**Low laser-guided carrier that jacks up racks, 500 kg**

**Who and why**
- Small warehouses and assembly plants want whole racks brought to the worker without fixed tracks.
- They need a driverless carrier that drives under a rack, raises it and takes it away.

**The job**
- Payload 500 kg; 200 vehicles a year.
- At least 0.7 m/s loaded; a full stop within 0.4 m, reaction included.
- Rack raised within 6 s, its feet at least 25 mm off the floor.
- A rack keeps its heading while the vehicle turns below it: a quarter turn in 3 s.
- Six hours on a charge, at 48 V.

**What it must fit**
- Racks 1,000 mm square, underside 330 mm above the floor, 900 mm clear between the legs both ways. The vehicle must turn right round between them.
- Code labels in the middle of the rack's underside and on the floor below, both read at pick-up.
- Existing docks: 30 A through sprung contacts 174 and 222 mm above the floor, 7 mm right of centre seen from behind, reaching 70 mm past the bumper line.
- Hand charging through a two-pole 50 A plug.

**Limits**
- At most 1,100 × 780 mm and 220 kg.
- Indoors, dusty, 5 to 40 °C; smooth humps and hollows of 8 mm under any one wheel.
- Covers' edges bear 500 N from a hand or knee.
- ISO 3691-4; stopping functions to PL d.
- One person changes the battery with hand tools in 30 minutes.

**Money and makers**
- Works cost €9,000 at most; all tooling together €40,000 at most.
- We are a mid-sized vehicle builder with sheet-metal, welding, machining, coating and assembly shops. Regional suppliers cast, forge, mould, form, print, extrude, cut gears and make electronics.

## Design

**The room under a rack**

1. **Height.** The rack's underside is at 330 mm. The lowered load studs reach 311 mm, which leaves 19 mm for driving in. A 50 mm stroke then lifts the rack 31 mm.

2. **Loads.** The payload weighs 4.9 kN. Some 54 kg rises with it, so the lift carries 5.4 kN. I allow 200 kg for the vehicle, hence 6.9 kN on the floor. Braking at 1.2 m/s² takes 700 × 1.2 = 840 N.

**Turning between four legs**

3. **Two driven wheels at mid-length.** The vehicle turns on its centre, and its corners sweep a radius of 549 mm; the legs stand 636 mm out. One steered wheel would be cheaper. But if the vehicle turned about an axle 350 mm behind the middle, its front would sweep about 870 mm, and the rack's rear legs stand only 461 mm from there.

4. **Drive.** Each 200 mm wheel has a 400 W servo and a 40:1 right-angle gearbox. At 3,000 rpm that gives 0.79 m/s. Rolling resistance of 2% and 0.2 m/s² of acceleration need 280 N, or 14 N m a wheel; a stop needs 42 N m. The motor gives 1.27 × 40 × 0.9 = 46 N m continuously.

5. **Grip from the payload.** Sprung drive units alone would put about 0.7 kN on the two wheels. At a friction of 0.6 that holds 0.43 kN, half of what a stop needs. Springs stiff enough would take 1.4 of the empty vehicle's 2.0 kN and leave only 0.6 kN for the castors. So each drive unit is a rocker, with its wheel 210 mm ahead of the pivot and a castor 140 mm behind. The wheel gets two thirds of its castor's load of about 1.1 kN, 240 N from a soft spring and about 120 N of its own weight: about 1.1 kN in all.

6. **Three points.** Both front castors hang on one swinging beam, so the frame stands on two rocker pivots and one axle. The beam is 19 mm plate and straddles the lift motor. In a stop each front castor bears an estimated 1.7 kN, or 2.1 kN with a rack whose centre is 2.28 m above the studs. The beam is weakest at the inner edge of the castor's mount, where it is 21 mm deep. The standing load with the castor's wheel turned outward gives 1,200 × 82 / (19 × 21² / 6) = 70 MPa. The worst moment comes from the tall rack's stop, with the wheel trailing: 2,100 × 52 / (19 × 21² / 6) = 78 MPa.

**Lifting round a line of sight**

7. **One hollow screw.** A camera must see the rack's label through the middle. Four 20 mm screws would leave it open and need only about 11 N m together, but also four nuts, their bearings and a belt to keep them in step. One 120 mm screw with an 88 mm bore does it with one nut. It needs 5,430 N × 58.5 mm × (0.027 + 0.155) = 58 N m. A 750 W servo through 10:1 and a 5:1 gear stage gives 2.39 × 50 × 0.9 = 108 N m. At 60 rpm the 10 mm lead gives 10 mm/s. The thread holds the load by itself. It wastes most of the work, but a lift takes only about 0.5 Wh at the nut.

8. **Guides and frame.** The screw doesn't turn. Four 25 mm rods guide the carriage and hold it against torque; the turntable's peak of 350 N m puts about 520 N on each. Two upright spines, 70 mm high, carry the load from the lift to the three points: 5,430 × 350 × 210 / 560 = 713 N m, or 55 MPa in the spines even without the base plate. The tall rack's stop raises that to at most 2 × 2,100 × 350 = 1,470 N m, or 113 MPa; S235 yields at 235.

**Keeping the rack's heading**

9. **Turntable.** A central drive shaft would block the camera, so a pinion drives a 120-tooth ring round a crossed roller bearing. An evenly loaded rack has 500 × (1² + 1²) / 12 = 83 kg m², and 1.5 rad/s² needs 125 N m; 220 N m is available. No cable goes to the plate, so it turns endlessly. A skirt under its rim closes the gap as it rises. At the upper stop its edge is still 1 mm below the deck's top.

**Skins, eyes and current**

10. **Shells.** Injection tools for two ends 656 mm wide would break the tooling limit. The ends are vacuum formed from 3 mm ABS, with draft on every recess; the sides and deck are aluminium sheet. The rim screws sit in slots, with 1.25 mm of float to either side across the vehicle for the ABS's growth.

11. **Detection.** One laser scanner in a slot across the front both navigates and protects. A second one would cost too much, so two range sensors watch astern, where speed is held to 0.3 m/s. They too stop the vehicle, so they must be exchanged for a type certified to PL d, whose price counts towards the works cost. The type, its holes in the rear shell and a place for its evaluation unit have still to be worked out, as the DIN rail is full. The model has the uncertified sensors, which holds up its release. A pressure-sensitive edge runs all round.

12. **Power.** A 48 V, 30 Ah battery gives 1,440 Wh, or 240 W over six hours. The controls take about 130 W, which leaves 110 W on average for the motors. A diode module and a contactor keep the charging plates dead away from the dock.

13. **Cables.** The motors on the rockers and the carriage, and the home switch, have free loops that end in P-clips. Most fixed cables that pass the turntable lie in looms under the side rails. There are no hoses.

**Making 200 a year**

- Frame, beam, rockers: laser-cut S235, welded; the base's seats are milled afterwards.
- Side and cross rails: sawn steel tube with rivet nuts.
- Screw, hub, pins, guide posts, lift housing: turned, with milling where needed.
- Large gears: 42CrMo4, hobbed; C45 pinions with hardened teeth.
- Tyres: TPU moulded round grooved steel centres.
- Lamp housings: moulded ABS, one small tool for all four corners.
- Bought: servos, gearboxes, bearings, castors, battery, drives, scanner, safety controller, switchgear.

**Assembly, from the middle outward**

1. Weld, machine and coat the base.
2. Fit the cameras, lift housing, nut and lift motor; run in the screw; add the guides.
3. Lower the front axle over the lift motor and fit its castors from below, then lower the electronics tray round the axle.
4. Bolt on the carriage with its bearing, ring gear and turning motor.
5. Fit the rockers, rear castors and wheels; set the springs.
6. Add switchgear, side frames, scanner and charging block; lay the looms.
7. Fit shells, side panels and safety edge, then turntable plate, battery, cross rails and deck.

For a battery change, the deck lifts off over the turntable plate. The rear cross rail and the strap follow, and the 16 kg battery comes straight up. That is 16 screws.

**Check against the brief**

| Target | Verdict |
|---|---|
| 500 kg | Lifting force met by calculation: 10 kN rated for 5.4 kN; braking with a raised rack to be tested |
| 0.7 m/s | Met by the drives: 0.79, and 0.7 with a tall rack; loaded stops on a dusty floor may lower it |
| Stop in 0.4 m | To be tested; 0.26 m braking + 0.08 m reaction = 0.34 m, and with a tall rack 0.33 + 0.07 = 0.40 m |
| Raised in 6 s, 25 mm clear | Met: about 5 s, 31 mm |
| Quarter turn in 3 s | To be tested: the plate can do it in 2.5 s, but the vehicle's corners are held to 0.3 m/s for safety. At the plate's 1.5 rad/s² the turn would take about 3.2 s, so the vehicle starts and stops it at 5 rad/s², about 22 N m a wheel on top of the rolling resistance, as the rack stands still: 1.57 × 0.549 / 0.3 + 0.55 / 5 = 2.98 s. That spares only 0.02 s, so the turn must be timed from castors that still have to swivel round |
| Under the rack and between its legs | Met: 311 mm high against 330; 549 mm swept against 636 |
| Size | Met: 1,000 × 690 mm against 1,100 × 780 |
| 220 kg | 200 kg allowed for; to be weighed |
| Humps of 8 mm | Met: under 2° of the rockers' 2.8°, at most about 1.3° of the beam's 2° |
| Labels, 5 to 40 °C, dust | To be tested |
| Docks and plug | Met in position and rating: plates 174 and 222 mm up, 7 mm right of centre and 53 mm inside the bumper line, which the contacts pass by 70; a 40 A fuse for the dock's 30 A, and a 50 A plug. Docking to be tested |
| Six hours | To be tested |
| 500 N on the covers | Rails met by calculation, at most about 50 of 235 MPa in the cross rails. The deck sheet overhangs these by 106 mm at the turntable's hole; its bending there and the pull on its M4 screws must be worked out before release. Deck sheet and ABS shells to be tested |
| Battery in 30 minutes | To be tested |
| ISO 3691-4, PL d | Missed astern until the range sensors are exchanged; the rest to be assessed |
| Cost and tooling | Not costed: parts and tools must be priced against €9,000 and €40,000 before release; formed shells, laser-cut frame and a single scanner serve them |

**Weak spots I accept or must still cure**

- Studs above the ring gear, 133 mm out, would support a flat rack only 107 mm from the centre at the nearest edge. At 1.2 m/s² a centred load would rock onto the plate's rim if its centre were more than about 0.87 m above them. So the studs stand 225 mm out, near the rim, which gives 172 mm and 1.41 m. With the whole payload on one stud, the plate's bending at the gear's edge, spread over 184 mm, is 4,905 × 78 / (184 × 12.7² / 6) = 77 MPa. Racks with a centre more than 0.87 m above the studs still slow to 0.7 m/s, but no further, as a high load also takes weight off the driven wheels in a stop. The 0.74 m/s² that their stop needs allows a centre 0.172 × 9.81 / 0.74 = 2.28 m up.
- The drive gearboxes' own bearings carry the overhung wheels; the supplier must confirm that load.
- A stop needs a tyre friction of 0.4. I count on 0.6, which dust may lower. Loaded stops on a dusty floor must set the top speed before the vehicle's release; at 0.7 m/s, after 0.07 m of reaction, 0.7² / (2 × 0.33) = 0.74 m/s² and a friction of 0.25 just end the stop at 0.4 m. With a rack's centre 2.28 m above the studs each driven wheel keeps only about 850 N, so the same stop needs 700 × 0.74 / (2 × 850) = 0.30, and the trial must include such a rack. Nothing is left for a reaction longer than 0.1 s, so that must be measured too.
- A tall load that is braked while raised tilts the carriage. How rods, thread and nut bearing share that moment is still to be tested.

design.py (build123d, millimetres) builds the pieces and their assembly, and ends with product, the parts list, where each made piece names the folder of its shop programs. Its other words: bodies: what moves as one, the first standing still; joins: how the copies of a body hold; joints: a tree, each at 0 in the pose drawn; stops: copies that meet at the end of a range; couples: gears, screws, belts and cables; rolls: how it runs on the floor; springs: their two ends; cables: drawn only; order: each copy with the way it comes from, and how far; show: about six seconds of the product at work; along: threaded on before the wire is fixed; carries: the load of its use; yearly: how many are made in a year; spec: the ratings, loads, sizes and flows of such a product; drives: what moves each axis; tools: tool points with their payload; unit: two parts of one bought reducer or screw. Part 1 of 5:

FILE: design.py
import math
import re
from functools import cache

from build123d import *

# Laser-guided jacking AGV for 500 kg. The front faces -y; the origin lies on the floor under the turntable's centre.

# Stock sheet and plate
T_THIN, T_SKIN, T_TRAY, T_BAR, T_PLATE, T_LIFT, T_TABLE, T_ARM, T_SEAT = 1.9, 3.04, 4.76, 6.35, 7.94, 9.53, 12.7, 15.88, 19.05
BEND_THIN, BEND_SKIN = 2, 4  # inside radii
CLEARANCE = {3: 3.4, 4: 4.5, 5: 5.5, 6: 6.6, 8: 9, 10: 11}  # ISO 273 medium
MILLED_PLAY = 0.16  # of a large pilot in its milled seat
PITCH = {3: 0.5, 4: 0.7, 5: 0.8, 6: 1, 8: 1.25, 10: 1.5}
SINK = 2.24  # an ISO 10642 head over its thread
LEAD_IN = 0.5
RIVET_NUTS = {4: (6, 6.9, 8.7, 4.5), 5: (7, 7.9, 9.8, 5.5)}  # reduced head, as set: hole, head, length, thread

# Body
LENGTH, WIDTH, DECK = 1000, 690, 305
EDGE_OUT, EDGE_H, EDGE_Z = 17, 24, 59  # safety edge
HALF_L, HALF_W = LENGTH / 2 - EDGE_OUT, WIDTH / 2 - EDGE_OUT
CROWN, CORNER, CHAMFER, CHAMFER_R, SKIRT = 2500, 115, 16, 5, 45
CORNER_X = HALF_W - CORNER
CORNER_Y = HALF_L - CROWN + math.sqrt((CROWN - CORNER) ** 2 - CORNER_X ** 2)
SEAM_Y, SEAM = 361, 0.6  # where the end shells meet the side panels
SHELL_TILT = 1.2  # a shell leaves its tool at this angle, so that its flat top has draft
DECK_HALF_W, DECK_HALF_L, DECK_HOLE = 282.5, 397, 514
DECK_SCREW_X, DECK_SCREW_YS, DECK_END_SCREW = 275, (134, 362), 376
RIM_SCREW_X, RIM_SCREW_YS = 290, (134, 369)
RIM_SLOT, LUG_HOLE = (7.5, 6.5), 7.5  # under the screws' heads: 1.25 of float each way for the frame's 0.5 and the shells' 0.45 in 20 K
EDGE_RAIL_T, EDGE_RAIL_H, EDGE_RAIL_CORNER, EDGE_JOINT, EDGE_LEAD_Y, EDGE_LEAD_HOLE = 3, 19.05, 110, 1, 200, 8
EDGE_RAIL_FOOT, EDGE_RAIL_BARB = 1.2, 0.8  # the safety edge's lips hook behind the rail's head
COVER_L, COVER_H, COVER_Z, COVER_LAP = 260, 170, 160, 20  # inspection covers, through which the wheels' screws and the lift's teeth are reached
FORM_IN_R, FORM_OUT_R = 2, 3.5  # hollow and proud edges of the formed recesses

# Front shell; u runs to the right of someone who faces that end
PANEL_Y, PANEL_Z, PANEL_W, PANEL_H, PANEL_DRAFT = 462, 237.5, 368, 62, 13
SLOT_Y, SLOT_LOW, SLOT_HIGH = 430, 153, 186
SLOT_FLOOR_DRAFT, SLOT_ROOF_DRAFT = 1.5, 4
SCANNER_Y, NOTCH_W, NOTCH_TOP = 450, 54, 179.5
WINDOW_W, WINDOW_H, WINDOW_Z, CUT_R = 47, 22, 130, 3.5
STOP_U, RESET_U, BUZZER_U, SELECTOR_U, KEY_U, SOCKET_U = -138, -89, -42, 4, 48, 79
BUTTONS_U, BUTTON_PITCH = 124.5, 35
BIG_BARREL, SMALL_BARREL, SONAR_BARREL, ANTENNA_STUD, BARREL_PLAY = 22, 19, 18, 16, 0.3  # IEC 60947-5-1 gives the 22.3 hole
STOP_DISC, STOP_DISC_T = 56, 0.6
SOCKET_W, SOCKET_H, SOCKET_T, SOCKET_SCREWS, SOCKET_CUT = 19, 35, 2, 27, (16, 18)
KEY_TURN, KEY_EYE, KEY_RING_R = 55, 26, 7

# Rear shell
BAY_Y, BAY_Z, BAY_W, BAY_H, BAY_R, BAY_DRAFT = 460, 196, 396, 116, 25, 6
HATCH_U, HATCH_W, HATCH_H, HATCH_R, HATCH_SCREWS = -113.5, 143, 104, 10, (96, 94)
HATCH_MOUTH, SERVICE_HOLE, HATCH_FRAME = (67, 37), (110, 76), (124, 108)
SHELF_DEPTH, PLUG_W, PLUG_H, PLUG_L, PLUG_OUT, PLUG_SCREWS, PLUG_SCREW_IN = 17.5, 36, 16, 48, 18, 19, 9  # SB50 housing
POCKET_U, POCKET_Y, POCKET_MOUTH, POCKET_FLOOR, POCKET_CUT, POCKET_R = 7, 445, (94, 94), (78, 89), (72, 83), 6
CONTACT_W, CONTACT_H, CONTACT_PITCH, CONTACT_SCREWS, CONTACT_Z = 55, 22, 48, 37, 198
REAR_STOP, REAR_RESET, ANTENNA, ANTENNA_D = (86, 223.5), (86, 166), (152, 195), 78
SONAR_U, SONAR_Z, SONAR_D = 172.5, 273, 24
CONTACT_HEAD, SLEEVE_HOLE, SLEEVE_PLAY, CONTACT_WASHER = 10.4, 9, 0.2, (5.3, 11, 1.2)  # ISO 7046 head
INSULATOR_U, INSULATOR_LOW, INSULATOR_HIGH, INSULATOR_T = (-160, 70), 110, 248, 8
INSULATOR_POSTS_U, INSULATOR_SCREW_ZS, PLUG_WINDOW = (-44, 58), (122, 236), (42, 26)
INSULATOR_Y = POCKET_Y - T_SKIN
SLEEVE_L = INSULATOR_T + 1  # it stands 0.5 proud of the thickest board

# Corner lamps
LENS_Z, LENS_H, LENS_T, LENS_R, LENS_MIDDLE, LENS_SPAN = 235.5, 45, 3, 6, 42.5, 74
LENS_WINDOW = (2 * CORNER * math.sin(math.radians(LENS_SPAN / 2)) + 0.6, LENS_H + 0.6, 4.5)
LAMP_BACK, LAMP_WALL, LAMP_ROOM, LAMP_FLANGE, LAMP_SCREWS, LAMP_DRAFT = 78, 2.5, (126, 37), (84, 59), 100, 1
LAMP_BOARD, BOARD_T = (110, 24), 1.6

# Frame
GROUND, BASE_INSET = 35, 10
FLOOR = GROUND + T_PLATE
TUBE, RAIL_W, TUBE_WALL, RAIL_X, POST_YS, POST_FOOT = 25.4, 38.1, 2.5, 284, (268, -245), 32
RAIL_Z = DECK - T_SKIN - TUBE / 2
RAIL_L, CROSS_L, POST_L = 2 * DECK_END_SCREW + TUBE, 2 * RAIL_X - RAIL_W - 1, RAIL_Z - TUBE / 2 - FLOOR - T_LIFT
TAB_XS, TAB_W, TAB_SCREW_X, KEY_WAY = (240, 295), 24, 252, 11  # the cross rails are screwed on, and come off over battery and electronics
LUG_W, LUG_FOOT, LUG_H, SIDE_LUG_YS, END_LUG_XS = 24, 23, 29, (135, 280), (-140, 0, 140)
CASTOR_Y, CASTOR_H, CASTOR_WHEEL, CASTOR_TRAIL, CASTOR_PLATE_T = 350, 105, 75, 30, 8
CASTOR_XS, CASTOR_WELLS = (215, 210), (166, 158)  # front, rear
CASTOR_PLATE, CASTOR_SCREWS = (104, 90), (84, 70)
MOUNT_TOP = CASTOR_H + T_PLATE
SPINE_X, SPINE_H, SPINE_HOLE, SPINE_HOLE_YS, SPINE_WINDOW = 130, 70, 34, (-250, -190, -70, 70, 160), (90, 70, 15)
SPINE_NOSE_YS = (-285, -320, -402)  # it slopes down between the first two, and passes under the castor beam
RIB_Y, RIB_TOE, RIB_HOLE_XS, LAP_PLAY = 220, 162, (-80, -27, 27, 80), 0.4  # it ties the two pivot pads together
LEDGE_X, LEDGE_W, LEDGE_SCREWS, LEDGE_TOP = 140, 32, 98, 165
WHEEL_WELL_X, WHEEL_WELL_L = 226, 212  # a wheel drops out through it
BATTERY_WINDOW = (160, 96, 15)  # lightens the base plate; the battery's tray shuts it
EYE_X, EYE_YS, THICK_WASHER = 216, (160, -200), (8.4, 21, 4)

# Front axle. The front castors hang on one beam that swings over the lift's motor, so that the frame stands on three pivots and no floor twists it.
# With 500 kg each bears 1200 N standing and 1700 N in a stop on the brakes, or 2100 N with the tallest rack.
BEAM_Z, BEAM_SWING = 167, 2  # 15 mm between the castors
BEAM_LOW, BEAM_HEEL, BEAM_END, BEAM_TOP, BEAM_TIP, BEAM_HUMP, BEAM_CROWN = 82, 150, 245, 134, 120, 84, 31
MOTOR_WAY_X, MOTOR_WAY_Z, MOTOR_WAY_SPLAY = 48, 136, 26  # beam and arches straddle the motor
BEAM_HUB_L, BEAM_HUB_SEAT, BEAM_HUB_D, BEAM_HUB_PLAY = 64, 34, 40, 0.4
BEAM_PIN_END, BEAM_PIN_END_L, BEAM_PIN_TAP_DEPTH = 15, 15, 14
ARCH_LEG, ARCH_SPLAY, ARCH_CROWN, ARCH_EAR_H, ARCH_TOE, ARCH_SCREW_X = 18, 16, 20, 22, 106, 95

# Drive units. Each swing arm is a rocker with the drive wheel at its front and a rear castor at its tail, so that the wheels share the payload:
# with 500 kg each bears 1200 N standing and 1050 N in a stop on the brakes (850 N with the tallest rack), on any floor within the travel of rockers and front axle.
WHEEL_D, WHEEL_W, TRACK, RIM_D, RIM_T, WHEEL_WEB = 200, 50, 560, 187, 7, 5
RIM_GROOVE_W, RIM_GROOVE_DEPTH, RIM_GROOVE_Z = 6, 1.5, 12  # two grooves key the tyre sideways, and a knurl between them takes its torque
AXLE_Z, DRIVE_RATIO = WHEEL_D / 2, 40
ARM_X, ARM_R, ARM_NOSE, ARM_NOSE_TOP, ARM_DEPTH, ARM_BELLY = 237, 65, -150, 2, 58, 22
ARM_LAND, ARM_NECK, ARM_RELIEF, ARM_SLOT = 46, 30, 8, (96, 28)  # the tail lies on the castor's mount between its screws
PIVOT_Y, PIVOT_Z, SWING = 210, 82, 2.8  # 10 mm up and down at the wheel, 7 at the castor
DRIVE_PILOT, DRIVE_FLANGE, DRIVE_FLANGE_T, DRIVE_PCD, DRIVE_SCREWS, DRIVE_INPUT = 90, 118, 8, 109, 8, (85, 72)
HUB_D, HUB_FACE, HUB_PCD, HUB_SCREWS, HUB_RECESS = 63, 30, 50, 6, 3  # the gearbox's output flange
JOURNAL, PIVOT_SEAT, PIVOT_BODY, PIVOT_BODY_L, JOURNAL_L, END_PLAY = 20, 22, 28, 40, 21, 0.3
PIVOT_BUSH = (26, 20, 32, 3)  # outside, length, flange, its thickness
PIVOT_PAD_END, PIVOT_PAD_W, PIVOT_PAD_STEP, PIVOT_PAD_T = 280, 68, 170, 11.5  # faced to this thickness after welding
SEAT_R, SEAT_FOOT, SEAT_SCREWS, SEAT_Z, SEAT_HEAD_ROOM = 22, 62, 46, FLOOR + PIVOT_PAD_T, 15
SEAT_T, PIVOT_LAND, PIVOT_LAND_D = 18.5, 15, 36  # seats and arm are faced on both sides, so that the end play doesn't depend on the plate's thickness
PIVOT_X = ARM_X + (T_ARM - PIVOT_LAND) / 2
SEAT_XS = (PIVOT_X - PIVOT_BODY_L - END_PLAY - PIVOT_BUSH[3] - SEAT_T / 2, PIVOT_X + PIVOT_LAND + END_PLAY + PIVOT_BUSH[3] + SEAT_T / 2)
BEAM_SPAN = BEAM_HUB_L + 2 * (PIVOT_BUSH[3] + END_PLAY)  # between the arches
BUFFER_D, BUFFER_H, BUFFER_Y = 20, 15, -128
SPRING_X, SPRING_Y, SPRING_D, SPRING_WIRE, SPRING_COILS, SPRING_FITTED, SPRING_FREE = 218, -127, 34, 3.2, 13, 90, 143  # 150 N here, 240 N at each wheel
SPRING_LUG, SPRING_SLOT, SPRING_WASHER = (-19, 31, 42), (20, 18), (11, 34, 3)  # the slot clears the rod by 3 a side; the arm's play and bending take 2 when the tyre slips sideways
SPRING_Z = AXLE_Z + ARM_NOSE_TOP + T_PLATE
SPRING_ROD_NECK, SPRING_ROD_GUIDE, SPRING_ROD_STEPS = 12, 25.4, (84.1, 149, 182)  # the first step ends the arm's rise

# Servo motors: flange, pilot, screw circle, screw, shaft, shaft length
SERVO_60, SERVO_80 = (60, 50, 70, 5, 14, 30), (80, 70, 90, 6, 19, 35)
SERVO_FLANGE_T, DRIVE_MOTOR_L, LIFT_MOTOR_L, TURN_MOTOR_L = 8, 130, 145, 118

# Turntable
TABLE_D, TABLE_TURN, STUD_PCD, STUD_D, STUD_H = 510, 14, 450, 28, 6  # the studs stand near the rim, so that a tall rack doesn't rock in a stop
CENTRE_RING, CENTRE_HOLE, CENTRE_DEPTH, CENTRE_RING_T, CENTRE_PCD, GLASS_D, GLASS_T = 176, 128, 7.5, 6, 158, 140, 4
GUARD_D, GUARD_T, GUARD_H, GUARD_SEAT = 506, 3, 41.275, 1  # a skirt on a step under the plate's rim stays in the deck's hole over the whole stroke
TABLE_Z, TABLE_SCREWS, TABLE_DOWEL_PCD, DOWEL_D, DOWEL_L = DECK - T_TABLE, 8, 256, 8, 16
DOWEL_TIGHT, DOWEL_FREE = DOWEL_D - 0.02, DOWEL_D + 0.03  # reamed holes
DOWEL_SLOT = (DOWEL_D + 2, DOWEL_D + 0.1)  # one dowel places the plate; the other, in a radial slot, only clocks it
SLEW_BORE, SLEW_D, SLEW_H, SLEW_PITCH, SLEW_INNER_PCD, SLEW_OUTER_PCD, SLEW_SCREWS, HEAD_DEPTH = 115, 240, 28, 178, 139, 217, 12, 8.6
MODULE, BACKLASH, PINION_TEETH, RING_TEETH, LIFT_TEETH = 2.5, 0.15, 20, 120, 100
RING_H, RING_WEB, RING_BORE, TURN_RATIO = 25, 13, 190, 40
SLEW_Z = TABLE_Z - RING_WEB - SLEW_H
TURN_Y = MODULE * (RING_TEETH + PINION_TEETH) / 2
TURN_BOX = (70, 52, 62, 5, 16, 8, 36)  # body, pilot, screw circle, screw, shaft, shoulder and shaft end above the face
TURN_BOX_L, MOTOR_PLATE, MOTOR_PLATE_SCREWS, HOME_Y = 82, (116, 78), (96, 40), -220
HOME_DOG, SENSING_GAP = 20, 2  # half of the proximity switches' 4 mm

# Lift
STROKE, LEAD, SCREW_D, SCREW_BORE, THREAD_DEPTH, THREAD_PLAY = 50, 10, 120, 88, 3, 0.25  # stub trapezoid, 30 degrees
OVERTRAVEL = 2  # from either end of the stroke to its hard stop
SCREW_L, SCREW_SPIGOT, SCREW_SPIGOT_L, SCREW_PCD, SCREW_SCREWS = 170, 112, 63, 100, 8
SCREW_HUB_D, SCREW_HUB_T, SCREW_HUB_PILOT, SCREW_HUB_LOW, SCREW_HUB_WEB = 168, 4, 124, 6, 14
NIPPLE_Z, NIPPLE_PROUD = 8 * LEAD, 0.4  # in the screw's bore; its hole opens into the thread's groove, inside the nut while the lift is down
CARRIAGE_TOP, CARRIAGE_T = SLEW_Z - SCREW_HUB_T, 12.3  # ground on both faces
CARRIAGE_Z = CARRIAGE_TOP - CARRIAGE_T
RECESS = 1.5  # pilots in the base plate
HOUSING_D, HOUSING_BORE, HOUSING_TOP, HOUSING_PCD, HOUSING_SCREWS, HOUSING_PORT, HOUSING_PORT_Z = 200, 168, 160, 188, 8, 24, 58
NUT_BEARING, NUT_BEARING_PROUD = (150, 176, 13), 2
NUT_BEARING_Z = HOUSING_TOP + NUT_BEARING_PROUD - NUT_BEARING[2]
NUT_SPIGOT, NUT_SHOULDER, NUT_TAIL, NUT_SHOULDER_H, NUT_SPIGOT_H, NUT_PCD, NUT_SCREWS = 128, 157, 15, 10, 6, 140, 6
LIFT_GEAR_Z, LIFT_GEAR_H, LIFT_GEAR_WEB, LIFT_GEAR_DISH = NUT_BEARING_Z + NUT_BEARING[2] + NUT_SHOULDER_H, 20, 12, 224
LIFT_Y, LIFT_RATIO, LIFT_INPUT = -MODULE * (LIFT_TEETH + PINION_TEETH) / 2, 10, (90, 70)
LIFT_BOX = (80, 60, 70, 6, 20, 4, 40)  # as TURN_BOX
LIFT_PLATE_R, LIFT_PLATE_NOSE, LIFT_PLATE_BORE, LIFT_PLATE_NECK, PILOT_H = 104, 48, 169, 36, 3
KEYS = {14: (5, 2.3), 16: (5, 2.3), 19: (6, 2.8), 20: (6, 2.8)}  # DIN 6885: width, depth in the hub
GUIDE_X, GUIDE_Y, POST_D, POST_PCD, GUIDE_D, GUIDE_BUSH_L, LOWER_BUSH, UPPER_BUSH = 84, 145, 50, 41, 25, 25, 32, 35
GUIDE_SPAN, GUIDE_LAND, GUIDE_LAND_BORE, GUIDE_HEAD, GUIDE_HEAD_H, GUIDE_SPIGOT, GUIDE_FLAT = 125, 4, 28, 31, 6, 20, 8.4
GUIDE_POST_TOP = CARRIAGE_Z - OVERTRAVEL
GUIDE_POST_L, GUIDE_L = GUIDE_POST_TOP - FLOOR + RECESS, GUIDE_SPAN + GUIDE_LAND + STROKE + 2 * OVERTRAVEL  # without its screw a rod stands on the base plate, 4.6 lower
FLAG_X, FLAG_Y, FLAG_W, FLAG_SCREW_XS, SWITCH_X, SWITCH_Y, SWITCH_Z, SWITCH_D = 121, 77, 14, (80, 98), 140, 100, 186, 12
SWITCH_ZS, SWITCH_SETTING = (SWITCH_Z, SWITCH_Z + FLAG_W + STROKE), 3  # the flag's edge meets a switch's axis at each end of the stroke; slots set the switching points
CAMERA, CAMERA_H, CAMERA_ZS, CAMERA_SCREWS, CAMERA_PORT, CAMERA_SOCKET = 36, 34, (94, 150), 22, 36, 8
PORT_WINDOW_D, PORT_WINDOW_T, PORT_WINDOW_PLAY = 44, 3, 0.4

# Electrics
BATTERY, BATTERY_Y, BATTERY_PLAY, STRAP_W, STRAP_SCREW_X = (236, 130, 220), 327, 1, 30, 143  # behind the turntable, so that it lifts straight out
PAD_L, PAD_T, PAD_SQUEEZED = 200, 6, 4
BATTERY_TOP = FLOOR + T_THIN + BATTERY[2]
GEAR_PLATE_X, GEAR_PLATE_Y, GEAR_PLATE_TOP = (124, 262), (250, 386), LEDGE_TOP + T_TRAY
GEAR_X, MAIN_FUSE_Y, CHARGING_FUSE_Y, BUSBAR_Y, CONTACTOR_Y, FUSE_SCREWS, CONTACTOR_SCREWS = 210, 264, 292, 320, 358, 64, 48
ISOLATOR_Y, ISOLATOR_Z, ISOLATOR, ISOLATOR_SCREWS, ISOLATOR_STUDS = 318, 215, (58, 58, 30), 44, (-14, 14)  # its knob lies in a hole in the left side panel
ISOLATOR_PLATE_YS, ISOLATOR_PLATE_H, KNOB_D, KNOB_H, KNOB_BAR, KNOB_HOLE = (260, 350), 60, 44, 27, 10, 50
TRAY_X, TRAY_YS, TRAY_NOTCH, TRAY_TONGUE = 266, (-424, -222), (92, -288), (78, -207)  # the front axle stands in the notch
TRAY_SPACERS, SPACER_H, SPACER_STUD = ((257, -240), (112, -414)), 100, 8
TRAY_Y, TRAY_TOP = sum(TRAY_YS) / 2, FLOOR + SPACER_H + T_TRAY
DRIVER_XS, COMPUTER_X, CASE_SCREWS = (-232, -192, -152, -112), 118, 140
IO_Y, IO_BOARD, IO_SCREWS, STANDOFF_H = -247, (76, 140), (66, 130), 10
IO_PLUG_X, IO_PLUG_PITCH, IO_PLUG_H = 28, 12, 7  # JST headers along both long edges: XH where they carry 24 V, PH for contacts and bus
DIN_X, DIN_Y, DIN_L, DIN_SCREWS = 200, -325, 194, 150
SCANNER_W, SCANNER_BACK, SCANNER_Z, SCANNER_H, SCANNER_SCREWS, SCANNER_FOOT_SCREWS = 60, 422, 97, 51, 44, 84
SCANNER_SOCKET_X, SCANNER_SOCKET_L, M12_PLUG_IN, M12_PLUG_BEND, M12_PLUG_ARM = 16, 12, 8, 26, 29  # M12, IEC 61076-2-101; the angled plugs point outward

# Clips at the fixed ends of the cables that move
CLIP_W, CLIP_WALL, CLIP_LEG, CLIP_SCREW, CLIP_END, HOLDER_W = 12, 2.3, 1.8, 12, 18, 20
CABLE_ARM_XS, CABLE_ARM_TOP, ARM_CLIP_XS = (118, RAIL_X + TUBE / 2), 222, (165, 187)  # phases, encoder
CABLE_ARM_Y = POST_YS[1] + (TUBE + HOLDER_W) / 2
CABLE_POST_X, CABLE_POST_Y, CABLE_POST_ZS, POST_CLIP_ZS = -150, 190, (FLOOR + T_TABLE, 213), (186, 204)
HOME_CLIP_X = 126  # on the right cable arm, half the stroke above the lead's way out of the switch
CAMERA_CLIP = (-22, -32)  # keeps both cameras' cables out of the lower one's view

STAND = (Align.CENTER, Align.CENTER, Align.MIN)
HANG = (Align.CENTER, Align.CENTER, Align.MAX)
SIDES = (1, -1)


def tan(degrees):
    return math.tan(math.radians(degrees))


def circle_of(pcd, count, start=0, at=(0, 0)):
    turns = [math.radians(start + 360 * k / count) for k in range(count)]
    return [(at[0] + pcd / 2 * math.cos(a), at[1] + pcd / 2 * math.sin(a)) for a in turns]


def corners_of(width, height, at=(0, 0)):
    return [(at[0] + i * width / 2, at[1] + k * height / 2) for i in SIDES for k in SIDES]


def level(points, z):
    return [(x, y, z) for x, y in points]


def chamfered(section):
    """The corners of a half section; (r, z, c) is a corner with a chamfer c."""
    out = []
    for k, (r, z, *c) in enumerate(section):
        for other in (section[k - 1], section[(k + 1) % len(section)]) if c else ():
            far = math.dist((r, z), other[:2])
            out.append((r + (other[0] - r) * c[0] / far, z + (other[1] - z) * c[0] / far))
        if not c:
            out.append((r, z))
    return out


def half(section):
    """A half section in the XZ plane, to revolve about Z."""
    with BuildSketch(Plane.XZ) as sketch:
        with BuildLine():
            Polyline(chamfered(section), close=True)
        make_face()
    return sketch.sketch


def folded(line, thickness, radius, plane):
    """The section of a bent sheet that lies to the left of the line."""
    line = [Vector(p) for p in line]
    ways = [(b - a).normalized() for a, b in zip(line, line[1:])]
    lefts = [Vector(-w.Y, w.X) for w in ways]
    other = [p + (a + b) * thickness / (1 + a.dot(b)) for p, a, b in zip(line, [lefts[0], *lefts], [*lefts, lefts[-1]])]
    with BuildSketch(plane) as sketch:
        with BuildLine():
            Polyline(*line, *other[::-1], close=True)
        make_face()
        for k in range(1, len(line) - 1):
            inner, outer = (other[k], line[k]) if ways[k - 1].cross(ways[k]).Z > 0 else (line[k], other[k])
            fillet(sketch.vertices().sort_by_distance(inner)[0], radius)
            fillet(sketch.vertices().sort_by_distance(outer)[0], radius + thickness)
    return sketch.sketch


def plan(inset=0, corner=CORNER):
    """The body's outline from above: crowned ends and round corners."""
    with BuildSketch() as outline:
        Rectangle(2 * (HALF_W - inset), 2 * LENGTH)
        for way in SIDES:
            with Locations((0, way * (HALF_L - CROWN))):
                Circle(CROWN - inset, mode=Mode.INTERSECT)
        fillet([v for v in outline.vertices() if abs(v.X) > CORNER_X], corner - inset)
    return outline.sketch


def deck_outline(grow=0):
    with BuildSketch() as outline:
        Rectangle(2 * (DECK_HALF_W + grow), 2 * LENGTH)
        for way in SIDES:
            with Locations((0, way * (DECK_HALF_L - CROWN))):
                Circle(CROWN + grow, mode=Mode.INTERSECT)
        fillet([v for v in outline.vertices() if abs(v.X) > CORNER_X], CUT_R + grow)
    return outline.sketch


def toothed(teeth):
    """An involute spur gear's outline, 20 degrees, with a tooth on +x."""
    pitch = MODULE * teeth / 2
    base, root, tip = pitch * math.cos(math.radians(20)), pitch - 1.25 * MODULE, pitch + MODULE
    involute = lambda r: math.tan(a := math.acos(min(base / r, 1))) - a
    spread = lambda r: (math.pi * MODULE / 2 - BACKLASH) / (2 * pitch) + involute(pitch) - involute(r)
    at = lambda r, a: (r * math.cos(a), r * math.sin(a))
    foot, step, edges = root + 0.3 * MODULE, 2 * math.pi / teeth, []
    gap = min(spread(foot) + 0.2 * MODULE / root, step * 0.47)
    for k in range(teeth):
        a = k * step
        for way in SIDES:
            edges.append(Edge.make_line(at(root, a + way * gap), at(foot, a + way * spread(foot))))
            edges.append(Edge.make_three_point_arc(*(at(r, a + way * spread(r)) for r in (foot, pitch + 0.2 * MODULE, tip))))
        edges.append(Edge.make_line(at(tip, a - spread(tip)), at(tip, a + spread(tip))))
        edges.append(Edge.make_line(at(root, a + gap), at(root, a + step - gap)))
    return Face(Wire(edges))


def panel(y, u, z):
    """A place on an end's upright face: x to the right, y up, z outward."""
    return Location(Plane((-u, y, z), x_dir=(-1, 0, 0), z_dir=(0, 1, 0)))


def on_crown(u, z):
    """The same on the crowned face."""
    return Pos(0, HALF_L - CROWN) * Rot(0, 0, math.degrees(math.asin(u / CROWN))) * panel(CROWN, 0, z)


def on_side(y, z):
    return Location(Plane((HALF_W, y, z), x_dir=(0, 1, 0), z_dir=(1, 0, 0)))


REAR, FRONT = Location(), Rot(0, 0, 180)
ENDS = (FRONT, REAR)
SHELL_RIM = Pos(0, SEAM_Y, DECK) * Rot(SHELL_TILT, 0, 0)
LAMPS = [Pos(side * CORNER_X, CORNER_Y, LENS_Z) * Rot(0, 0, -side * LENS_MIDDLE) for side in SIDES]
SIDE_LUG_PLACES = [on_side(way * y, EDGE_Z) for y in SIDE_LUG_YS for way in SIDES]
END_LUG_PLACES = [on_crown(u, EDGE_Z) for u in END_LUG_XS]
EDGE_LEAD = on_side(EDGE_LEAD_Y, EDGE_Z)
EDGE_RAIL_HOLES = {LUG_HOLE: END_LUG_PLACES + [end * place for end in ENDS for place in SIDE_LUG_PLACES if (end * place).position.Y > 0], EDGE_LEAD_HOLE: [EDGE_LEAD]}
KNOB_PORT = on_side(-ISOLATOR_Y, ISOLATOR_Z)  # both side panels have it; a plug shuts the right one's
CASTORS = [(side * x, way * CASTOR_Y) for x, way in zip(CASTOR_XS, (-1, 1)) for side in SIDES]
ARCH_HOLES = corners_of(2 * ARCH_SCREW_X, BEAM_SPAN + T_ARM, (0, -CASTOR_Y))
GUIDES = corners_of(2 * GUIDE_X, 2 * GUIDE_Y)
DECK_HOLES = [p for y in DECK_SCREW_YS for p in corners_of(2 * DECK_SCREW_X, 2 * y)] + [(0, way * DECK_END_SCREW) for way in SIDES]
RIM_HOLES = [p for y in RIM_SCREW_YS for p in corners_of(2 * RIM_SCREW_X, 2 * y)]
COVER_HOLES = corners_of(COVER_L - COVER_LAP, COVER_H - COVER_LAP)
COVER_NUTS = [on_side(0, COVER_Z) * Pos(p) for p in COVER_HOLES]
HOUSING_HOLES = circle_of(HOUSING_PCD, HOUSING_SCREWS, 22.5)
POST_HOLES = [p for guide in GUIDES for p in circle_of(POST_PCD, 4, 45, guide)]
SEATS = [(side * x, PIVOT_Y) for side in SIDES for x in SEAT_XS]
SEAT_HOLES = [(x, y + way * SEAT_SCREWS / 2) for x, y in SEATS for way in SIDES]
BUFFERS = [(side * (ARM_X + T_ARM / 2), BUFFER_Y) for side in SIDES]
SPRINGS = [(side * SPRING_X, SPRING_Y) for side in SIDES]
EYES = [(side * EYE_X, y) for side in SIDES for y in EYE_YS]
FRAME_POSTS = [(side * RAIL_X, y) for side in SIDES for y in POST_YS]
TAB_HOLES = corners_of(2 * TAB_SCREW_X, 2 * DECK_END_SCREW)
CAMERA_FEET = [(side * 11, CAMERA / 2 + 22) for side in SIDES]
SWITCH_FEET = [(SWITCH_X + 22, SWITCH_Y + way * 11) for way in SIDES]
SCANNER_FEET = [(side * SCANNER_FOOT_SCREWS / 2, -SCANNER_BACK - 16) for side in SIDES]
TRAY_HOLES = [(side * x, y) for side in SIDES for x, y in TRAY_SPACERS]
LEDGE_HOLES = corners_of(2 * LEDGE_X, LEDGE_SCREWS, (0, BATTERY_Y))
CAMERA_CLIP_HOLE = (CAMERA_CLIP[0], CAMERA_CLIP[1] - CLIP_SCREW)
BASE_TAPS = {4: [CAMERA_CLIP_HOLE], 5: CAMERA_FEET + SWITCH_FEET + SCANNER_FEET, 6: BUFFERS + TRAY_HOLES, 8: EYES + ARCH_HOLES}
BASE_SINKS = {5: POST_HOLES, 6: HOUSING_HOLES + SPRINGS, 8: FRAME_POSTS}
CASE_HOLES = [(x, TRAY_Y + way * CASE_SCREWS / 2) for x in (*DRIVER_XS, COMPUTER_X) for way in SIDES]
DIN_HOLES = [(DIN_X, DIN_Y + way * DIN_SCREWS / 2) for way in SIDES]
IO_HOLES = corners_of(*IO_SCREWS[::-1], (0, IO_Y))
SWITCHGEAR_HOLES = {y: [(GEAR_X + side * (CONTACTOR_SCREWS if y == CONTACTOR_Y else FUSE_SCREWS) / 2, y) for side in SIDES] for y in (MAIN_FUSE_Y, CHARGING_FUSE_Y, BUSBAR_Y, CONTACTOR_Y)}
TABLE_HOLES = circle_of(SLEW_OUTER_PCD, TABLE_SCREWS)
IO_PLUGS = {name: (side * IO_PLUG_X, (k - 4.5) * IO_PLUG_PITCH) for side, row in (
    (-1, {"buzzer": 0, "selector": 1, "lamp 2": 2, "lamp 4": 3, "home": 5, "bus": 7, "supply": 9}),
    (1, {"button 1": 1, "button 2": 2, "button 3": 3, "button 4": 4, "lamp 1": 6, "lamp 3": 7})) for name, k in row.items()}
SLEW_OUTER_START = 7.5
TABLE_DOWELS = circle_of(TABLE_DOWEL_PCD, 2, 22.5)
CONTACT_HOLES = corners_of(CONTACT_SCREWS, CONTACT_PITCH, (POCKET_U, CONTACT_Z))
BUTTONS = corners_of(BUTTON_PITCH, BUTTON_PITCH, (BUTTONS_U, PANEL_Z))
FRONT_BORES = {BIG_BARREL + BARREL_PLAY: [(u, PANEL_Z) for u in (STOP_U, RESET_U, BUZZER_U)],
               SMALL_BARREL + BARREL_PLAY: [(SELECTOR_U, PANEL_Z), (KEY_U, PANEL_Z), *BUTTONS],
               CLEARANCE[3]: [(SOCKET_U, PANEL_Z + way * SOCKET_SCREWS / 2) for way in SIDES]}
REAR_BORES = {BIG_BARREL + BARREL_PLAY: [REAR_STOP, REAR_RESET], ANTENNA_STUD + BARREL_PLAY: [ANTENNA], CLEARANCE[4]: corners_of(*HATCH_SCREWS, (HATCH_U, BAY_Z))}


def rivet_nut_hole(size, depth):
    """Goes down from z = 0; the nut's head lies flush in its countersink."""
    hole, head = RIVET_NUTS[size][:2]
    return revolved([(0, 1), (head / 2 + 1, 1), (hole / 2, (hole - head) / 2), (hole / 2, -depth), (0, -depth)])


# Frame

def base_outline():
    with BuildSketch() as outline:
        add(plan(BASE_INSET))
        with Locations([(side * (WHEEL_WELL_X + WHEEL_D / 2), 0) for side in SIDES]):
            RectangleRounded(WHEEL_D, WHEEL_WELL_L, 8, mode=Mode.SUBTRACT)
        for castors, well in zip((CASTORS[:2], CASTORS[2:]), CASTOR_WELLS):
            with Locations(castors):
                Circle(well / 2, mode=Mode.SUBTRACT)
        with Locations(SEATS):  # the seat screws' heads lie in these, under the pivot pads
            SlotOverall(SEAT_SCREWS + SEAT_HEAD_ROOM, SEAT_HEAD_ROOM, rotation=90, mode=Mode.SUBTRACT)
        Circle(CAMERA_PORT / 2, mode=Mode.SUBTRACT)
        with Locations((0, BATTERY_Y)):
            RectangleRounded(*BATTERY_WINDOW, mode=Mode.SUBTRACT)
    return outline.sketch


def make_base_plate():
    with BuildPart() as plate:
        extrude(base_outline(), T_PLATE)
        with Locations((0, 0, T_PLATE)):
            Cylinder(HOUSING_D / 2 + 0.05, RECESS, align=HANG, mode=Mode.SUBTRACT)
            Cylinder((PORT_WINDOW_D + PORT_WINDOW_PLAY) / 2, RECESS + PORT_WINDOW_T, align=HANG, mode=Mode.SUBTRACT)
            with Locations(GUIDES):
                Cylinder(POST_D / 2 + 0.05, RECESS, align=HANG, mode=Mode.SUBTRACT)
        for size, points in BASE_TAPS.items():
            with Locations(points):
                Hole(size / 2)
        for size, points in BASE_SINKS.items():
            with Locations([Pos(p) * Rot(180, 0, 0) for p in points]):
                CounterSinkHole(CLEARANCE[size] / 2, SINK * size / 2, counter_sink_angle=90)
    return plate.part


def make_spine():
    """Its nose stops the castor beam's swing. Its rear end rises beside the battery, and carries a ledge."""
    tail, step, high = BATTERY_Y + BATTERY[1] / 2, BATTERY_Y - BATTERY[1] / 2, LEDGE_TOP - T_BAR - FLOOR
    brow, dip, nose = SPINE_NOSE_YS
    low = BEAM_Z - FLOOR - (BEAM_Z - BEAM_LOW) / math.cos(math.radians(BEAM_SWING)) - SPINE_X * tan(BEAM_SWING)
    with BuildPart() as spine:
        with BuildSketch():
            Polygon((nose, 0), (tail, 0), (tail, high), (step, high), (step - 20, SPINE_H), (brow, SPINE_H), (dip, low), (nose, low), align=None)
            with Locations([(y, SPINE_H / 2) for y in SPINE_HOLE_YS]):
                Circle(SPINE_HOLE / 2, mode=Mode.SUBTRACT)  # cable ways
            with Locations((BATTERY_Y, high / 2)):
                RectangleRounded(*SPINE_WINDOW, mode=Mode.SUBTRACT)
            with Locations((RIB_Y, SPINE_H)):
                Rectangle(T_PLATE + LAP_PLAY, SPINE_H, mode=Mode.SUBTRACT)  # halved with the cross rib
        extrude(amount=T_PLATE)
    return spine.part


def make_cross_rib():
    inner, outer = SPINE_X - T_PLATE - LAP_PLAY / 2, SPINE_X + LAP_PLAY / 2
    side = [(inner, 0), (inner, SPINE_H / 2), (outer, SPINE_H / 2), (outer, T_TABLE), (RIB_TOE, T_TABLE), (RIB_TOE, 2 * T_TABLE), (SPINE_X + T_PLATE, SPINE_H)]
    with BuildPart() as rib:
        with BuildSketch():
            Polygon(*side, *[(-x, z) for x, z in side[::-1]], align=None)
            with Locations([(x, SPINE_H / 2) for x in RIB_HOLE_XS]):
                Circle(SPINE_HOLE / 2, mode=Mode.SUBTRACT)
        extrude(amount=T_PLATE / 2, both=True)
    return rib.part


PIVOT_PAD_DOWELS = [(x, 0) for x in SEAT_XS]
PIVOT_PAD_HOLES = [(x, way * SEAT_SCREWS / 2) for x in SEAT_XS for way in SIDES]


def pivot_pad_outline():
    with BuildSketch() as outline:
        with Locations(((SPINE_X + PIVOT_PAD_END) / 2, 0)):
            RectangleRounded(PIVOT_PAD_END - SPINE_X, PIVOT_PAD_W, 4)
    return outline.sketch


def make_pivot_pad():
    with BuildPart() as pad:
        extrude(pivot_pad_outline(), T_TABLE)
        with Locations((PIVOT_PAD_STEP, 0, PIVOT_PAD_T)):
            Box(PIVOT_PAD_END, 2 * PIVOT_PAD_W, T_TABLE, align=(Align.MIN, Align.CENTER, Align.MIN), mode=Mode.SUBTRACT)
        for d, points in ((CLEARANCE[8], PIVOT_PAD_HOLES), (DOWEL_TIGHT, PIVOT_PAD_DOWELS)):
            with Locations(points):
                Hole(d / 2)
    return pad.part


def make_shelf_ledge():
    return pierced_plate((LEDGE_W, BATTERY[1]), 3, T_BAR, [(0, way * LEDGE_SCREWS / 2) for way in SIDES], 6)


def tube_section(width, plane):
    with BuildSketch(plane) as section:
        RectangleRounded(width, TUBE, TUBE_WALL + 0.5)
        RectangleRounded(width - 2 * TUBE_WALL, TUBE - 2 * TUBE_WALL, 0.5, mode=Mode.SUBTRACT)
    return section.sketch


def make_frame_post():
    with BuildPart() as post:
        extrude(tube_section(TUBE, Plane.XY), POST_L)
        with Locations(Plane.YZ.offset(TUBE / 2) * Pos(0, POST_L / 2)):
            Hole(2, TUBE / 2)  # vent for welding
    return post.part


def make_post_foot():
    return pierced_plate((POST_FOOT, POST_FOOT), 3, T_LIFT, [(0, 0)], 8)


def make_rail_tab():
    return pierced_plate((TAB_XS[1] - TAB_XS[0], TAB_W), 3, T_BAR, [(TAB_SCREW_X - sum(TAB_XS) / 2, 0)], 6)


RAIL_NUTS = {size: [Pos(x - RAIL_X, y, TUBE / 2) for x, y in points if x > 0] for size, points in ((4, DECK_HOLES), (5, RIM_HOLES))}
CROSS_RAIL_NUTS = {4: [Pos(0, 0, TUBE / 2)]}


def make_side_rail():
    with BuildPart() as rail:
        extrude(tube_section(RAIL_W, Plane.XZ), RAIL_L / 2, both=True)
        for size, places in RAIL_NUTS.items():
            with Locations(places):
                add(rivet_nut_hole(size, TUBE / 2), mode=Mode.SUBTRACT)
    return rail.part


def make_cross_rail():
    with BuildPart() as rail:
        extrude(tube_section(TUBE, Plane.YZ), CROSS_L / 2, both=True)
        with Locations(CROSS_RAIL_NUTS[4]):
            add(rivet_nut_hole(4, TUBE / 2), mode=Mode.SUBTRACT)
        with Locations([(side * TAB_SCREW_X, 0, TUBE / 2) for side in SIDES]):
            CounterBoreHole(CLEARANCE[6] / 2, KEY_WAY / 2, TUBE / 2)  # the screw's head passes the upper wall
    return rail.part


def make_edge_lug():
    low = FLOOR - EDGE_Z
    with BuildPart() as lug:
        extrude(folded([(low + LUG_H, 0), (low, 0), (low, -LUG_FOOT)], T_SKIN, BEND_SKIN, Plane.YZ), LUG_W / 2, both=True)
        add(rivet_nut_hole(5, 5), mode=Mode.SUBTRACT)
    return lug.part


def make_cable_arm():
    inner, outer = CABLE_ARM_XS
    holes = [(x + way * CLIP_SCREW - (inner + outer) / 2, 0) for x, way in zip(ARM_CLIP_XS, (-1, 1))]
    with BuildPart() as arm:
        add(pierced_plate((outer - inner, HOLDER_W), 2, T_BAR, holes, 5))
        with Locations((HOME_CLIP_X + CLIP_SCREW - (inner + outer) / 2, 0)):
            Hole(2)
    return arm.part


def make_isolator_plate():
    near, far = ISOLATOR_PLATE_YS
    with BuildPart() as plate:
        with BuildSketch():
            with Locations((ISOLATOR_Y - (near + far) / 2, 0)):
                RectangleRounded(far - near, ISOLATOR_PLATE_H, 3)
            Circle(KNOB_D / 2 + 1, mode=Mode.SUBTRACT)
        extrude(amount=T_TRAY)
        with Locations(corners_of(ISOLATOR_SCREWS, ISOLATOR_SCREWS)):
            Hole(CLEARANCE[4] / 2)
    return plate.part


def make_cable_post():
    low, high = CABLE_POST_ZS
    return pierced_plate((HOLDER_W, high - low), 2, T_BAR, [(0, z - (low + high) / 2) for z in POST_CLIP_ZS], 5)


def make_battery_tray():
    y, lip = (BATTERY[1] + BATTERY_PLAY) / 2, 30
    with BuildPart() as tray:
        extrude(folded([(-y - T_THIN, lip), (-y - T_THIN, 0), (y + T_THIN, 0), (y + T_THIN, lip)], T_THIN, BEND_THIN, Plane.YZ), BATTERY[0] / 2 - 20, both=True)
    return tray.part


# Front axle. Beam and arches are drawn about the pin's axis.

def about_pin(side):
    """The whole outline from its right half, whose heights are measured from the floor."""
    return [(x, z - BEAM_Z) for x, z in side] + [(-x, z - BEAM_Z) for x, z in side[::-1]]


def make_castor_beam():
    """Each mount lies under a land and against a step."""
    step = CASTOR_XS[0] - CASTOR_PLATE[0] / 2
    side = [(MOTOR_WAY_X, MOTOR_WAY_Z), (MOTOR_WAY_X, BEAM_LOW + MOTOR_WAY_SPLAY), (MOTOR_WAY_X + MOTOR_WAY_SPLAY, BEAM_LOW), (BEAM_HEEL, BEAM_LOW), (step, CASTOR_H), (step, MOUNT_TOP), (BEAM_END, MOUNT_TOP),
            (BEAM_END, BEAM_TIP), (step, BEAM_TOP), (BEAM_HUMP, BEAM_TOP), (BEAM_HUMP - 10, BEAM_Z), (BEAM_CROWN / 2, BEAM_Z + BEAM_CROWN)]
    with BuildPart() as beam:
        with BuildSketch() as outline:
            Polygon(*about_pin(side), align=None)
            fillet([v for v in outline.vertices() if abs(v.X) < SPINE_X], 8)
            Circle((BEAM_HUB_SEAT + BEAM_HUB_PLAY) / 2, mode=Mode.SUBTRACT)
        extrude(amount=T_SEAT / 2, both=True)
    return beam.part


BEAM_HUB_SECTION = [(PIVOT_BUSH[0] / 2, -BEAM_HUB_L / 2, 0.3), (BEAM_HUB_D / 2, -BEAM_HUB_L / 2, LEAD_IN), (BEAM_HUB_D / 2, -T_SEAT / 2), (BEAM_HUB_SEAT / 2, -T_SEAT / 2),
                    (BEAM_HUB_SEAT / 2, BEAM_HUB_L / 2, 1), (PIVOT_BUSH[0] / 2, BEAM_HUB_L / 2, 0.3)]


def make_beam_hub():
    """It is bored for its bushes after welding."""
    with BuildPart() as hub:
        revolve(half(BEAM_HUB_SECTION), Axis.Z)
    return hub.part


JOURNAL_R, BEAM_PIN_END_R, BEAM_PIN_HALF = (JOURNAL - 0.08) / 2, (BEAM_PIN_END - 0.03) / 2, BEAM_SPAN / 2 + BEAM_PIN_END_L  # free in the bushes, close in the arches
BEAM_PIN_SECTION = [(0, -BEAM_PIN_HALF), (BEAM_PIN_END_R, -BEAM_PIN_HALF, LEAD_IN), (BEAM_PIN_END_R, -BEAM_SPAN / 2), (JOURNAL_R, -BEAM_SPAN / 2, LEAD_IN),
                    (JOURNAL_R, BEAM_SPAN / 2, LEAD_IN), (BEAM_PIN_END_R, BEAM_SPAN / 2), (BEAM_PIN_END_R, BEAM_PIN_HALF, LEAD_IN), (0, BEAM_PIN_HALF)]


def make_beam_pin():
    """The arches are screwed against its shoulders, which set the beam's end play."""
    with BuildPart() as pin:
        revolve(half(BEAM_PIN_SECTION), Axis.Z)
        with Locations(level([(0, 0)], BEAM_PIN_HALF) + from_below([(0, 0)], -BEAM_PIN_HALF)):
            add(tapped(8, BEAM_PIN_TAP_DEPTH), mode=Mode.SUBTRACT)
    return pin.part

def arch_outline(stock=0):
    """stock lies under the feet."""
    foot, ear, inner = FLOOR - stock, FLOOR + ARCH_EAR_H, MOTOR_WAY_X + ARCH_SPLAY
    side = [(MOTOR_WAY_X, MOTOR_WAY_Z), (inner, FLOOR + ARCH_EAR_H / 2), (inner, foot), (ARCH_TOE, foot), (ARCH_TOE, ear), (inner + ARCH_LEG, ear),
            (MOTOR_WAY_X + ARCH_LEG, MOTOR_WAY_Z + ARCH_LEG), (ARCH_CROWN / 2, BEAM_Z + ARCH_CROWN)]
    with BuildSketch() as outline:
        Polygon(*about_pin(side), align=None)
        fillet([v for v in outline.vertices() if v.Y > CASTOR_H - BEAM_Z], 8)
        fillet([v for v in outline.vertices() if abs(v.Y + BEAM_Z - ear) < 0.01], 3)
    return outline.sketch


def make_beam_arch():
    with BuildPart() as arch:
        extrude(arch_outline(), T_ARM / 2, both=True)
        Hole(BEAM_PIN_END / 2)
        with Locations([Pos(side * ARCH_SCREW_X, FLOOR - BEAM_Z) * Rot(90, 0, 0) for side in SIDES]):
            Hole(CLEARANCE[8] / 2, ARCH_EAR_H + 1)
    return arch.part


# Drive units

def arm_underside(y):
    """The nose lies flat on its rubber buffer at the end of the droop."""
    reach = PIVOT_Z - FLOOR - BUFFER_H
    return (y, PIVOT_Z - AXLE_Z - reach / math.cos(math.radians(SWING)) + abs(y - PIVOT_Y) * tan(SWING))


def arm_outline():
    belly, land, heel = PIVOT_Z - ARM_BELLY - AXLE_Z, MOUNT_TOP - AXLE_Z, CASTOR_Y - CASTOR_PLATE[1] / 2 - 5
    front, rear, neck = CASTOR_Y - ARM_LAND / 2, CASTOR_Y + ARM_LAND / 2, land + ARM_RELIEF
    with BuildSketch() as outline:
        with BuildLine():
            Polyline(arm_underside(ARM_NOSE), arm_underside(-ARM_R / 2), (0, belly), (PIVOT_Y + 30, belly), (heel, neck), (front - 3, neck), (front, land), (rear, land), (rear, land + 20),
                     (heel, neck + ARM_NECK), (PIVOT_Y, belly + ARM_DEPTH), (0, belly + ARM_R + 15), (-ARM_R / 2, ARM_NOSE_TOP), (ARM_NOSE, ARM_NOSE_TOP), close=True)
        make_face()
        Circle(ARM_R)
        fillet([v for v in outline.vertices() if v.X < -ARM_R or ARM_R < v.X <= heel or v.X > front and v.Y > neck], 8)
        with Locations(((ARM_R + PIVOT_Y - PIVOT_SEAT) / 2, belly + ARM_R / 2)):
            SlotOverall(*ARM_SLOT, mode=Mode.SUBTRACT)
    return outline.sketch


def make_swing_arm():
    with BuildPart() as arm:
        extrude(arm_outline(), T_ARM, dir=(0, 0, 1))
        with Locations([(PIVOT_Y, PIVOT_Z - AXLE_Z, z) for z in (0, T_ARM)]):
            Cylinder(PIVOT_LAND_D / 2, T_ARM - PIVOT_LAND, mode=Mode.SUBTRACT)  # spot faces
        for at, d in (((0, 0), DRIVE_PILOT + 0.03), ((PIVOT_Y, PIVOT_Z - AXLE_Z), PIVOT_SEAT)):
            with Locations(at):
                Hole(d / 2)
            chamfer([e for e in arm.edges(Select.LAST).filter_by(GeomType.CIRCLE) if abs(e.radius - d / 2) < 0.001], 0.3)
        with Locations(circle_of(DRIVE_PCD, DRIVE_SCREWS, 22.5)):
            Hole(CLEARANCE[5] / 2)
    return arm.part


def make_castor_mount():
    return pierced_plate(CASTOR_PLATE, 6, T_PLATE, corners_of(*CASTOR_SCREWS), 8)


def make_spring_lug():
    inner, outer, width = SPRING_LUG
    with BuildPart() as lug:
        with BuildSketch():
            with Locations(((inner + outer) / 2, 0)):
                RectangleRounded(outer - inner, width, 4)
            SlotOverall(*SPRING_SLOT, rotation=90, mode=Mode.SUBTRACT)
        extrude(amount=T_PLATE)
    return lug.part


PIVOT_SEAT_R = (PIVOT_SEAT + 0.05) / 2  # tight in the arm
PIVOT_SECTION = [(0, -PIVOT_BODY_L - JOURNAL_L), (JOURNAL_R, -PIVOT_BODY_L - JOURNAL_L, 1), (JOURNAL_R, -PIVOT_BODY_L), (PIVOT_BODY / 2, -PIVOT_BODY_L, LEAD_IN),
                 (PIVOT_BODY / 2, 0, LEAD_IN), (PIVOT_SEAT_R, 0), (PIVOT_SEAT_R, PIVOT_LAND - END_PLAY, LEAD_IN), (JOURNAL_R, PIVOT_LAND - END_PLAY),
                 (JOURNAL_R, PIVOT_LAND + JOURNAL_L, 1), (0, PIVOT_LAND + JOURNAL_L)]


def make_pivot_shaft():
    with BuildPart() as shaft:
        revolve(half(PIVOT_SECTION), Axis.Z)
    return shaft.part


SEAT_H, SEAT_TAP_DEPTH, SEAT_DOWEL_DEPTH = PIVOT_Z - SEAT_Z, 16, 9


def seat_outline(stock=0):
    """stock lies under the foot."""
    with BuildSketch() as outline:
        Rectangle(SEAT_FOOT, SEAT_H + stock, align=(Align.CENTER, Align.MAX))
        Circle(SEAT_R)
        fillet(outline.vertices().filter_by_position(Axis.Y, -1, 1), 3)
    return outline.sketch


def make_bearing_seat():
    """It stands on a milled foot and one dowel, about which it lines itself up with the shaft before its screws are tightened."""
    foot = Pos(0, -SEAT_H) * Rot(90, 0, 0)
    with BuildPart() as seat:
        extrude(seat_outline(), SEAT_T / 2, both=True)
        Hole(PIVOT_BUSH[0] / 2)
        chamfer([e for e in seat.edges(Select.LAST).filter_by(GeomType.CIRCLE) if e.radius < SEAT_R - 1], 0.3)
        with Locations([foot * Pos(side * SEAT_SCREWS / 2, 0) for side in SIDES]):
            add(tapped(8, SEAT_TAP_DEPTH), mode=Mode.SUBTRACT)
        with Locations(foot):
            add(blind(DOWEL_FREE, SEAT_DOWEL_DEPTH, DOWEL_D - 0.2, 1), mode=Mode.SUBTRACT)
    return seat.part


SPRING_ROD_SECTION = [(0, 0), (SPRING_ROD_NECK / 2, 0, LEAD_IN), (SPRING_ROD_NECK / 2, SPRING_ROD_STEPS[0]),
                      (SPRING_ROD_GUIDE / 2, SPRING_ROD_STEPS[0], LEAD_IN), (SPRING_ROD_GUIDE / 2, SPRING_ROD_STEPS[1], 1), (4, SPRING_ROD_STEPS[1]), (4, SPRING_ROD_STEPS[1] + 2.5),
                      (5, SPRING_ROD_STEPS[1] + 2.5), (5, SPRING_ROD_STEPS[2], 1), (0, SPRING_ROD_STEPS[2])]  # M10 for the nuts


def make_spring_rod():
    with BuildPart() as rod:
        revolve(half(SPRING_ROD_SECTION), Axis.Z)
        with Locations(from_below([(0, 0)])):
            add(tapped(6), mode=Mode.SUBTRACT)
    return rod.part


def make_spring():
    with BuildPart() as spring:
        Cylinder(SPRING_D / 2, SPRING_FITTED, align=STAND)
        Hole(SPRING_D / 2 - SPRING_WIRE)
    return spring.part


WHEEL_FACE = ARM_X + HUB_FACE - TRACK / 2
WHEEL_SECTION = [(16, WHEEL_FACE), (HUB_D / 2 + 0.015, WHEEL_FACE), (HUB_D / 2 + 0.015, WHEEL_FACE - HUB_RECESS, LEAD_IN), (RIM_D / 2 - RIM_T, WHEEL_FACE - HUB_RECESS, 2),
                 (RIM_D / 2 - RIM_T, -WHEEL_W / 2, 1), (RIM_D / 2, -WHEEL_W / 2), (RIM_D / 2, WHEEL_W / 2), (RIM_D / 2 - RIM_T, WHEEL_W / 2, 1),
                 (RIM_D / 2 - RIM_T, WHEEL_FACE + WHEEL_WEB, 2), (16, WHEEL_FACE + WHEEL_WEB, 1)]


def rim_grooves():
    with BuildSketch(Plane.XZ) as grooves:
        with Locations([(RIM_D / 2, way * RIM_GROOVE_Z) for way in SIDES]):
            Rectangle(2 * RIM_GROOVE_DEPTH, RIM_GROOVE_W)
    return grooves.sketch


def make_wheel_centre():
    with BuildPart() as centre:
        revolve(half(WHEEL_SECTION), Axis.Z)
        revolve(rim_grooves(), Axis.Z, mode=Mode.SUBTRACT)
        with Locations(circle_of(HUB_PCD, HUB_SCREWS)):
            Hole(CLEARANCE[6] / 2)
    return centre.part


def make_tyre():
    with BuildPart() as tyre:
        Cylinder(WHEEL_D / 2, WHEEL_W)
        fillet(tyre.edges().filter_by(GeomType.CIRCLE), 4)
        Hole(RIM_D / 2)
        revolve(rim_grooves(), Axis.Z)
    return tyre.part


# Lift

HOUSING_H, HOUSING_SEAT = HOUSING_TOP - FLOOR + RECESS, NUT_BEARING_Z - FLOOR + RECESS
HOUSING_SECTION = [(HOUSING_BORE / 2, 0, LEAD_IN), (HOUSING_D / 2, 0, LEAD_IN), (HOUSING_D / 2, HOUSING_H, LEAD_IN), (NUT_BEARING[1] / 2, HOUSING_H, LEAD_IN),
                   (NUT_BEARING[1] / 2, HOUSING_SEAT), (HOUSING_BORE / 2, HOUSING_SEAT)]
TAP_DEPTH = {5: 12, 6: 15, 10: 20}  # blind threads; the drill goes three pitches further


@cache
def blind(d, depth, core, deeper):
    """A tapped or reamed hole that goes down from z = 0, with what the drill leaves under it."""
    with BuildPart() as hole:
        revolve(half([(0, 0), (d / 2, 0), (d / 2, -depth), (core / 2, -depth), (core / 2, -depth - deeper), (0, -depth - deeper - 0.3 * core)]), Axis.Z)
    return hole.part


def tapped(size, depth=None):
    return blind(size, depth or TAP_DEPTH[size], size - PITCH[size], 3 * PITCH[size])


def from_below(points, z=0):
    return [Pos(x, y, z) * Rot(180, 0, 0) for x, y in points]


def make_lift_housing():
    with BuildPart() as housing:
        revolve(half(HOUSING_SECTION), Axis.Z)
        with Locations(level(HOUSING_HOLES, HOUSING_H) + from_below(HOUSING_HOLES)):
            add(tapped(6), mode=Mode.SUBTRACT)
        with Locations(Pos(-HOUSING_D / 2, 0, HOUSING_PORT_Z - FLOOR + RECESS) * Rot(0, -90, 0)):
            Hole(HOUSING_PORT / 2, 30)  # way for the cameras' cables
    return housing.part


def thread_groove(mouth, depth, width):
    """One turn of a 30 degree groove that starts on +x at z = 0: width wide at radius mouth; depth is negative in a screw."""
    over = -math.copysign(0.5, depth)
    flank = lambda d: width / 2 - d * math.copysign(tan(15), depth)
    section = half([(mouth + over, -flank(over)), (mouth + depth, -flank(depth)), (mouth + depth, flank(depth)), (mouth + over, flank(over))])
    return Solid.sweep(section.face(), Wire(Edge.make_helix(LEAD, LEAD, mouth)), is_frenet=True)


THREAD_MOUTH = LEAD / 2 + THREAD_DEPTH * tan(15) + THREAD_PLAY / 2  # a groove's width at the crests
NUT_H = NUT_BEARING[2] + NUT_SHOULDER_H
NUT_SECTION = [(SCREW_D / 2 - THREAD_DEPTH, -NUT_TAIL, 1), (NUT_SPIGOT / 2, -NUT_TAIL, LEAD_IN), (NUT_SPIGOT / 2, 0), (NUT_BEARING[0] / 2, 0, LEAD_IN), (NUT_BEARING[0] / 2, NUT_BEARING[2]),
               (NUT_SHOULDER / 2, NUT_BEARING[2]), (NUT_SHOULDER / 2, NUT_H, LEAD_IN), (NUT_SPIGOT / 2 - 0.02, NUT_H), (NUT_SPIGOT / 2 - 0.02, NUT_H + NUT_SPIGOT_H, LEAD_IN),
               (SCREW_D / 2 - THREAD_DEPTH, NUT_H + NUT_SPIGOT_H, 1)]
NUT_GROOVE_Z = (CARRIAGE_TOP - SCREW_L + LEAD / 2 - NUT_BEARING_Z) % LEAD  # half a lead from the screw's groove
